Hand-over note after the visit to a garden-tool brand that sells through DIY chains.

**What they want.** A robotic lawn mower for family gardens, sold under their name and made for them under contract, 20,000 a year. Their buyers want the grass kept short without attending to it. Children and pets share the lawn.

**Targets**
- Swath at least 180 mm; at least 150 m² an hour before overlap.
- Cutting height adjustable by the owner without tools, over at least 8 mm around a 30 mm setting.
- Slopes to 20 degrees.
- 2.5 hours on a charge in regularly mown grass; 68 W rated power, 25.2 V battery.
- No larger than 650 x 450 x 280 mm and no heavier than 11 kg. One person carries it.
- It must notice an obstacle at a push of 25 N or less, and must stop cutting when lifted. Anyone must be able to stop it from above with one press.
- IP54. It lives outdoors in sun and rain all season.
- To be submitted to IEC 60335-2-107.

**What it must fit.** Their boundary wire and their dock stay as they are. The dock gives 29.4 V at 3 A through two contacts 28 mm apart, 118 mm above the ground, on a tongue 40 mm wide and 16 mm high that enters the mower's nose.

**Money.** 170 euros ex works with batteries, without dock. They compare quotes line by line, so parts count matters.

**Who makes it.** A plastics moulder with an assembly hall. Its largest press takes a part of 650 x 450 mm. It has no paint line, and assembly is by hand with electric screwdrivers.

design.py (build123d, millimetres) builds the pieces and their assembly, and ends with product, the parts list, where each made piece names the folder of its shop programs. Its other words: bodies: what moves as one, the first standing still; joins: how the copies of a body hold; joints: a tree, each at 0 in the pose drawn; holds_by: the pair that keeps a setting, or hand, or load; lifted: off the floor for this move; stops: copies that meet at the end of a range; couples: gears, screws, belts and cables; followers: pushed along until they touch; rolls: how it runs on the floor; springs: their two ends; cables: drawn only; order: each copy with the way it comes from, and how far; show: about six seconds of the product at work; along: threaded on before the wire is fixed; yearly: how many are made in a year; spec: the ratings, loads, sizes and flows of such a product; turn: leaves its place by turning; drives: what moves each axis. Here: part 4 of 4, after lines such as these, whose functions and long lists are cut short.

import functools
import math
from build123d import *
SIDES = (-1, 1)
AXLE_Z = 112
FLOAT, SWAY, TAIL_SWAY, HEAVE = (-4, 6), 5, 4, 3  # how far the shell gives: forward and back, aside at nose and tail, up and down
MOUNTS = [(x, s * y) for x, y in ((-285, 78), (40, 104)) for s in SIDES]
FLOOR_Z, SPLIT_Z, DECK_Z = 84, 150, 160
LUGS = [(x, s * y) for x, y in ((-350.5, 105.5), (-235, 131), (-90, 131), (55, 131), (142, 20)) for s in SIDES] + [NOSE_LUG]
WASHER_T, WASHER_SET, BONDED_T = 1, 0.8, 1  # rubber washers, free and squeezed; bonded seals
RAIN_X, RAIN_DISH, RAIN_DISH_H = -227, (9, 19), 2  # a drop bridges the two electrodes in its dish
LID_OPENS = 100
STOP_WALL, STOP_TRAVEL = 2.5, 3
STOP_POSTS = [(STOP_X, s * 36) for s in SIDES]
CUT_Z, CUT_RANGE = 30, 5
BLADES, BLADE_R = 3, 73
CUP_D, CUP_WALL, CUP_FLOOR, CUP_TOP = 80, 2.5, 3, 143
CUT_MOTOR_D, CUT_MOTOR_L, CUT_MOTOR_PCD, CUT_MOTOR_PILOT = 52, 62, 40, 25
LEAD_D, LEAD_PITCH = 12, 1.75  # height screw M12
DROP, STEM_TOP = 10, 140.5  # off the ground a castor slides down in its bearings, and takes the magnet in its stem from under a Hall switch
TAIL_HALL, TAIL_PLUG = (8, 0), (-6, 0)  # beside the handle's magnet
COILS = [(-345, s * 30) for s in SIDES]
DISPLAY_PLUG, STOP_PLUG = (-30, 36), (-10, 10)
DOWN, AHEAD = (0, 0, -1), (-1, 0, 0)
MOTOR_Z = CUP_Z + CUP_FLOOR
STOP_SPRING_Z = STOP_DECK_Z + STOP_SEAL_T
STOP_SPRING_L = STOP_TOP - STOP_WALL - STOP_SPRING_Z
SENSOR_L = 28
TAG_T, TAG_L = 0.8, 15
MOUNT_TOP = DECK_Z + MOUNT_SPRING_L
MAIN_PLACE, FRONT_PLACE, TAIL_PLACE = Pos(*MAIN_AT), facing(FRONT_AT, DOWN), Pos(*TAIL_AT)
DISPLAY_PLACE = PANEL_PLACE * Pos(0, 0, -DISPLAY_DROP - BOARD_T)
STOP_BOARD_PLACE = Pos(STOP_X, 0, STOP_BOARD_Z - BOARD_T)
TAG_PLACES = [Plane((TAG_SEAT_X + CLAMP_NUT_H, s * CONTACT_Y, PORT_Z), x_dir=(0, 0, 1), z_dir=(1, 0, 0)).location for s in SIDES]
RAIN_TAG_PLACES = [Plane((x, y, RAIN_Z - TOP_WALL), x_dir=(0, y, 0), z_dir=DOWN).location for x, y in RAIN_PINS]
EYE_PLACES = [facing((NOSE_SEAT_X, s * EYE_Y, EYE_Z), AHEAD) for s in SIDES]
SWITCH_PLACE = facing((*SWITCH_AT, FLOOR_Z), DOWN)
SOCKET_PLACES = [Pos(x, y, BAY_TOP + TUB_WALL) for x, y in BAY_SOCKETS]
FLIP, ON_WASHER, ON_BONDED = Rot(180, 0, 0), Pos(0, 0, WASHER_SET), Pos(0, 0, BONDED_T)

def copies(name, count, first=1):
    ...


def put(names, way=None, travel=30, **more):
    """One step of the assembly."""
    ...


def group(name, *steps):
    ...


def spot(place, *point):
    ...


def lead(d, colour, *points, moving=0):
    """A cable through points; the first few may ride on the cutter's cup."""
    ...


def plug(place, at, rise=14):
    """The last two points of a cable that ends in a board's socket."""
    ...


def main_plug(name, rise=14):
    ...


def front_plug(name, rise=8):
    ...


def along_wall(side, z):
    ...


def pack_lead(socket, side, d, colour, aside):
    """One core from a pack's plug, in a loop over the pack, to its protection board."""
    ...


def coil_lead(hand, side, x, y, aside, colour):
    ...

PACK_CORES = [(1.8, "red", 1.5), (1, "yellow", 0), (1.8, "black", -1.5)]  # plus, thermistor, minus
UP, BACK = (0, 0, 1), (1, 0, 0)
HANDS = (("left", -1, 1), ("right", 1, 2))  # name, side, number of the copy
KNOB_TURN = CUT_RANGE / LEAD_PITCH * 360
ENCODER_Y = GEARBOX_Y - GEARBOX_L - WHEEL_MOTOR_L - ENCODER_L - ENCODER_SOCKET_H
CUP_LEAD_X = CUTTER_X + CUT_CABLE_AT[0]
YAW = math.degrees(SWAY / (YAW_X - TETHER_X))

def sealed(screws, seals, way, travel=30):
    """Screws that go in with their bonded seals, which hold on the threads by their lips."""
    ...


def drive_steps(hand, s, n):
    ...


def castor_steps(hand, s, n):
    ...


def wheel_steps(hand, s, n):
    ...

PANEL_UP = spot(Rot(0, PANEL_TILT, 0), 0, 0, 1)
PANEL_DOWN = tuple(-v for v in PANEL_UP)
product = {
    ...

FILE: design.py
    "stops": [
        {"joint": "height", "at": CUT_RANGE, "between": ["Height nut-1", "Height screw-1"]},
        {"joint": "height", "at": -CUT_RANGE, "between": ["Height nut-1", "Height washer-1"]},
        {"joint": "lid", "at": 0, "between": ["Keeper screw-1", "Catch magnet-1"]},
        {"joint": "lid", "at": LID_OPENS, "between": ["Rear lid-1", "Upper chassis-1"]},
        {"joint": "hatch", "at": 0, "between": ["Keeper screw-3", "Catch magnet-3"]},
        {"joint": "hatch", "at": LID_OPENS, "between": ["Hatch-1", "Upper chassis-1"]},
        *[{"joint": "bump.slide", "at": end, "between": ["Shell-1", "Lower chassis-1"]} for end in FLOAT],
        *[{"joint": "bump.turn", "at": s * YAW, "between": ["Shell-1", "Lower chassis-1"]} for s in SIDES],
        *[{"joint": f"{hand} drop", "at": 0, "between": [f"Castor stem-{n}", f"Bearing inner ring-{2 * n - 1}"]} for hand, s, n in HANDS],
        *[{"joint": f"{hand} drop", "at": DROP, "between": [f"Stem clip-{n}", f"Bearing inner ring-{2 * n}"]} for hand, s, n in HANDS],
        {"joint": "stop", "at": 0, "between": ["Stop washer-1", "Upper chassis-1"]},
        {"joint": "stop", "at": STOP_TRAVEL, "between": ["Stop button-1", "Upper chassis-1"]},
    ],
    "couples": [{"follows": "height", "drive": "knob", "ratio": -LEAD_PITCH / 360, "between": ["Height nut-1", "Height screw-1"]}],
    "followers": [{"joint": "stop plunger", "between": ["Stop plunger-1", "Stop button-1"], "toward": -1}],
    "springs": [
        *[{"copy": f"Stop spring-{n}", "from": ["frame", [x, y, STOP_SPRING_Z]], "to": ["stop button", [x, y, STOP_SPRING_Z + STOP_SPRING_L]]} for n, (x, y) in enumerate(STOP_POSTS, 1)],
        *[{"copy": f"Mount spring-{n}", "from": ["frame", [x, y, DECK_Z]], "to": ["shell", [x, y, MOUNT_TOP]]} for n, (x, y) in enumerate(MOUNTS, 1)],
    ],
    "rolls": {"along": [-1, 0, 0], "wheels": [[f"{hand} {joint}", f"{piece}-{n}"] for joint, piece in (("wheel", "Tyre"), ("roller", "Castor roller")) for hand, s, n in HANDS]},
    "drives": [
        *[{"joint": f"{hand} wheel", "by": [f"Wheel gear motor-{n}", f"Wheel shaft-{n}"], "rated": 4.5, "peak": 9, "speed": 137, "brake": False} for hand, s, n in HANDS],  # 16 m/min
        {"joint": "cutter", "by": ["Cutter motor-1", "Cutter shaft-1"], "rated": 0.12, "peak": 0.15, "speed": 21000, "brake": False},  # 3500 rpm
    ],
    # Rails: +24V (25.2 V, 6 A at most) from both packs through their plugs and diodes, the fuse and the main switch; VM, the motors' rail, from +24V through a FET that the run latch holds on; 5 V 0.5 A from the step-down converter; 3.3 V 0.2 A from its regulator.
    # Braking: above 32 V a comparator switches 15 ohms across VM, which take what the motors give back.
    # Charge: 29.4 V 3 A from the dock, by the two contacts, the charge leads and a 4 A fuse; then for each pack a FET, a shunt and a diode. The processor pulses each FET to 1.5 A, between 0 and 45 C only; without it both are off. A third diode feeds +24V from the dock, ahead of the main fuse and switch, so that the processor starts when the packs are flat.
    # Wheel motors: a DRV8871 bridge each, limited to 2.4 A; their Hall encoders go to the processor's timers; one six-core cable each, long enough to unplug the drive outside the chassis.
    # Cutter motor: three BTN8982TA half bridges on one shunt of 10 milliohms (0.5 V an ampere), by which the processor holds them to 2.8 A, and to less when the winding's thermistor passes 90 C; Hall sensors and thermistor to the processor; one nine-core cable with a loop for the height.
    # Run latch: cleared by the stop button (its closed contact, by the stop cable), by both castors hanging for 0.2 s, by the processor when any three-axis Hall sensor feels the shell rise for 0.2 s, and by a reset, which the watchdog gives if the processor hangs; set again only by a key, with the processor's consent. While it is clear VM is cut, and gates short the windings of all three motors.
    # Front board, by the front loom: two boundary coils, two three-axis Hall sensors under the shell's magnets (bump from any side, lift by the shell), a Hall switch over each castor's stem (lift that takes the nose off the ground), two infrared sensors, the rain electrodes.
    # Tail board, by the tail cable: a three-axis Hall sensor beside the handle's magnet, whose field turns by 25 degrees when handle, scoop or tail is lifted, before the wheels leave the ground.
    # Display board, by the display cable: LCD and sixteen keys. Compass, tilt sensor and buzzer are on the main board. There is no fan.
    # Each lead between the two chassis halves has a loop, so that it is plugged with the upper half held 130 above the lower.
    "cables": [
        *[pack_lead(p, s, *core) for p, s in zip(SOCKET_PLACES, SIDES) for core in PACK_CORES],
        lead(4, "red", spot(SOCKET_PLACES[0], 0, 0, 5), spot(SOCKET_PLACES[0], 0, 0, 10), (26, -52, 178), (-8, -58, 168), (-32, -70, 142), *main_plug("battery left")),
        lead(4, "red", spot(SOCKET_PLACES[1], 0, 0, 5), spot(SOCKET_PLACES[1], 0, 0, 10), (38, 32, 178), (26, -8, 182), (2, -42, 174), (-30, -54, 150), *main_plug("battery right")),
        *[lead(4, "black", (0, s * ENCODER_Y, AXLE_Z), (0, s * (ENCODER_Y - 2), AXLE_Z), (0, s * 6.5, AXLE_Z + 4.5), (0, s * 3, AXLE_Z + 15), (-2, s * 8, 172), (-22, s * 16, 198), (-42, s * 23, 176), *main_plug(f"wheel {hand}", 30)) for hand, s, n in HANDS],
        lead(5, "black", (CUP_LEAD_X - 4, 0, MOTOR_Z + CUT_MOTOR_L), (CUP_LEAD_X - 0.3, 0, CUP_TOP - 5), (CUP_LEAD_X, 0, CUP_TOP + 18), (CUP_LEAD_X + 17, -12, CUP_TOP + 42), (CUP_LEAD_X + 34, -24, CUP_TOP + 18), *main_plug("cutter"), moving=3),
        *[lead(2, colour, spot(p, TAG_L, 0, 2.1), spot(p, TAG_L + 7, 0, 9), spot(p, TAG_L - 2, 0, 18), (-325, -16 + 4 * k, 116 - 3 * k), (-296, -64 + 5 * k, 104), (-288, -92 + 3 * k, 98 + 2 * k), *along_wall(-1, 4 + 3 * k), (-125, -104, 104 + 3 * k), (-120, -88, 126 + 3 * k), *main_plug("charger", 12)) for k, (p, colour) in enumerate(zip(TAG_PLACES, ("red", "black")))],
        lead(5, "grey", *front_plug("main")[::-1], (-308, 34, 108), (-290, 62, 104), (-258, 78, 103), (-222, 82, 106), (-204, 82, 122), (-222, 84, 139), (-266, 86, 141), (-298, 94, 132), (-309, 102, 112), (-294, 103, 96), *along_wall(1, 6), (-124, 105, 108), (-119, 92, 128), (-115, 72, 138), *main_plug("front")),
        lead(4, "grey", *plug(TAIL_PLACE, TAIL_PLUG, 8)[::-1], (108, 16, 139), (106, 62, 140), (88, 90, 140), (40, 96, 140), (-20, 92, 141), (-39, 82, 135), *main_plug("tail")),
        *[coil_lead(hand, s, *COILS[n - 1], aside, colour) for hand, s, n in HANDS for aside, colour in ((-1, "grey"), (1, "white"))],
        *[lead(2.5, "black", spot(p, 0, 0, WASHER_SET - SENSOR_L), spot(p, 0, 0, -SENSOR_L - 3), (-324, s * 47, 122), (-300, s * 54, 118), (-266, s * 58, 122), (-250, s * 48, 124), (-266, s * 40, 124), (-306, s * 41, 125), *front_plug(f"eye {hand}", 5)) for (hand, s, n), p in zip(HANDS, EYE_PLACES)],
        *[lead(1.5, "white", spot(p, TAG_L, 0, 2.1), spot(p, TAG_L + 4, 0, 6), (RAIN_X - 2, s * 22, 190), (RAIN_X - 4, s * 16, 160), (-246, -4 + 8 * s, 146), (-295, -16 + 2 * s, 132), (-310, -18 + s, 127), *front_plug("rain", 5)) for p, s in zip(RAIN_TAG_PLACES, SIDES)],
        *[lead(2, "red", spot(SWITCH_PLACE * ON_WASHER, s * 3.5, 0, -18), spot(SWITCH_PLACE, s * 3.5, 0, -30), (40, -100 + 1.5 * s, 138), (-45, -96 + 1.5 * s, 140), *main_plug("switch")) for s in SIDES],
        lead(4, "grey", spot(DISPLAY_PLACE, *DISPLAY_PLUG, 0), spot(DISPLAY_PLACE, *DISPLAY_PLUG, -12), (34, 34, 198), (70, 30, 196), (86, 45, 194), (70, 60, 192), (20, 62, 188), (-20, 58, 166), (-52, 70, 142), *main_plug("display")),
        lead(4, "grey", spot(STOP_BOARD_PLACE, *STOP_PLUG, 0), spot(STOP_BOARD_PLACE, *STOP_PLUG, -12), (-93, 8, 184), (-114, 8, 192), (-134, 18, 200), (-148, 35, 192), (-137, 45, 176), (-108, 42, 172), (-76, 36, 180), (-57, 43, 168), (-60, 57, 146), (-78, 71, 135), *main_plug("stop")),
    ],
    "order": [
        put("Lower chassis-1"),
        put("Cup seal-1", UP, 60),
        group("cup lid", put("Height nut-1"), put("Cup lid-1", UP), put("Cup grommet-1", UP, 10), put("Height screw-1", UP), put("Height washer-1", DOWN), put("Tip screw-1", DOWN), put("Height seal-1", UP)),
        group("cutter", put("Motor cup-1"), put("Cutter seal-1", UP, 100), put(["Cutter motor-1", "Cutter shaft-1"], UP, 115), *sealed(copies("Motor screw", 3), copies("Motor screw seal", 3), DOWN), put("@cup lid", UP), put(copies("Cup screw", 4), UP)),
        put("@cutter", UP, 110),
        *[step for hand in HANDS for step in drive_steps(*hand)],
        *[step for hand in HANDS for step in castor_steps(*hand)],
        *sealed(copies("Charging contact", 2), copies("Contact seal", 2), AHEAD),
        put(copies("Contact clamp nut", 2), BACK, 13),
        put(copies("Contact terminal", 2), BACK, 10),
        put(copies("Contact nut", 2), BACK, 10),
        put(copies("Sensor seal", 2), AHEAD),
        put(copies("Infrared sensor", 2), AHEAD, 35),
        put(copies("Sensor nut", 2), BACK, 27),
        put(copies("Boundary coil", 2), UP, 70),
        put(copies("Coil washer", 2), UP, 70),
        put(copies("Coil screw", 2), UP, 70),
        put("Switch seal-1", DOWN),
        put("Main switch-1", DOWN),
        put("Vent seal-1", DOWN),
        put("Vent-1", DOWN),
        put("Vent nut-1", UP, 70),
        put(copies("Battery socket", 2), UP, 15),
        put("Main board-1", UP, 60),
        put(copies("Main board screw", 6), UP, 60),
        put("Tail board-1", UP, 60),
        put(copies("Tail board screw", 2), UP, 60),
        put("Sealing cord-1", UP, 10),
        group("display board", put("Display board-1"), put("Display-1", PANEL_UP)),
        group("keypad", put("Keypad panel-1"), put("Display window-1", PANEL_UP), put("Key mat-1", PANEL_DOWN), put("@display board", PANEL_DOWN), put(copies("Display screw", 6), PANEL_DOWN)),
        group("stop board", put("Stop board-1"), put(["Stop switch-1", "Stop plunger-1"], UP)),
        group(
            "top",
            put("Upper chassis-1"),
            put(copies("Catch magnet", 3), UP),
            put("@keypad", PANEL_UP),
            put("Stop seal-1", UP),
            put(copies("Stop spring", 2), UP),
            put("Stop button-1", UP),
            put(copies("Stop washer", 2), DOWN, 80),
            put(copies("Stop screw", 2), DOWN, 90),
            put("@stop board", DOWN, 80),
            put(copies("Stop board screw", 2), DOWN, 80),
            put("Gauge grommet-1", UP, 25),
            *sealed(copies("Rain electrode", 2), copies("Rain seal", 2), UP, 15),
            put(copies("Rain terminal", 2), DOWN, 75),
            put(copies("Rain nut", 2), DOWN, 75),
            put("Front board-1", DOWN),
            put(copies("Front board screw", 4), DOWN),
        ),
        put("@top", UP, 90),
        put(copies("Housing screw", len(LUGS)), UP),
        put("Height gauge-1", UP, 90),
        put("Height knob-1", UP),
        put("Knob screw-1", UP),
        put("Cutter hub-1", DOWN),
        put("Hub washer-1", DOWN),
        put("Hub screw-1", DOWN),
        put("Set screw-1", path=[[22, 0, 0], [0, 0, -50]]),
        put("Guard-1", DOWN, 60),
        put(copies("Guard screw", 3), DOWN),
        group("disc", put("Blade disc-1"), put(copies("Blade insert", BLADES), UP), put(copies("Blade", BLADES), DOWN), put(copies("Blade screw", BLADES), DOWN)),
        put("@disc", DOWN),
        put(copies("Disc screw", 3), DOWN),
        *[step for hand in HANDS for step in wheel_steps(*hand)],
        group("hatch", put("Hatch-1"), put("Keeper screw-3", DOWN)),
        put("@hatch", UP),
        *[put(f"Hinge pin-{n + 2}", (0, s, 0), 50) for hand, s, n in HANDS],
        put(copies("Mount spring", 4), UP),
        put(copies("Ball stud", 4), UP),
        group("shell", put("Shell-1"), put(copies("Ball socket", 4), DOWN), put(copies("Bump magnet", 2), DOWN)),
        put("@shell", UP, 200),
        put(copies("Tether washer", 2), DOWN, 90),
        put(copies("Tether screw", 2), DOWN, 90),
        group("handle", put("Handle-1"), put("Handle magnet-1", UP)),
        put("@handle", DOWN, 50),
        put(copies("Handle screw", 2), DOWN, 50),
        group("lid", put("Rear lid-1"), put(copies("Keeper screw", 2), DOWN)),
        put("@lid", UP, 60),
        *[put(f"Hinge pin-{n}", path=[[0, s * 34, 0], [0, 0, 30]]) for hand, s, n in HANDS],
        put("Battery pad-1", DOWN, 60),
        put(copies("Battery plug", 2), DOWN, 70),
        put(copies("Battery pack", 2), DOWN, 60),
        put("Battery gasket-1", DOWN),
        put("Battery cover-1", DOWN),
        put(copies("Cover screw", 6), DOWN),
    ],
    "show": [
        {"move": {"hatch": 95, "lid": 90}, "seconds": 0.8},
        {"move": {"knob": KNOB_TURN}, "seconds": 0.8},
        {"move": {"hatch": 0, "lid": 0}, "seconds": 0.7},
        {"move": {"roll": 400, "cutter": 2160}, "seconds": 2, "steady": True},
        {"move": {"bump.slide": FLOAT[1], "cutter": 2340}, "seconds": 0.2},
        {"move": {"roll": 250, "bump.slide": 0, "cutter": 3600, "left swivel": 180, "right swivel": -180}, "seconds": 1.2},
        {"move": {"stop": STOP_TRAVEL, "cutter": 3780}, "seconds": 0.4},
    ],
    "spec": {
        "size": [572, 399, 250], "volts": 25.2, "watts": 68, "ip": 54, "run_hours": 2.5,
        "grams": 9100,
        "work": [{"drive": "knob", "by": "hand", "out": "height", "travel": 2 * CUT_RANGE, "newtons": 40}],
    },
}
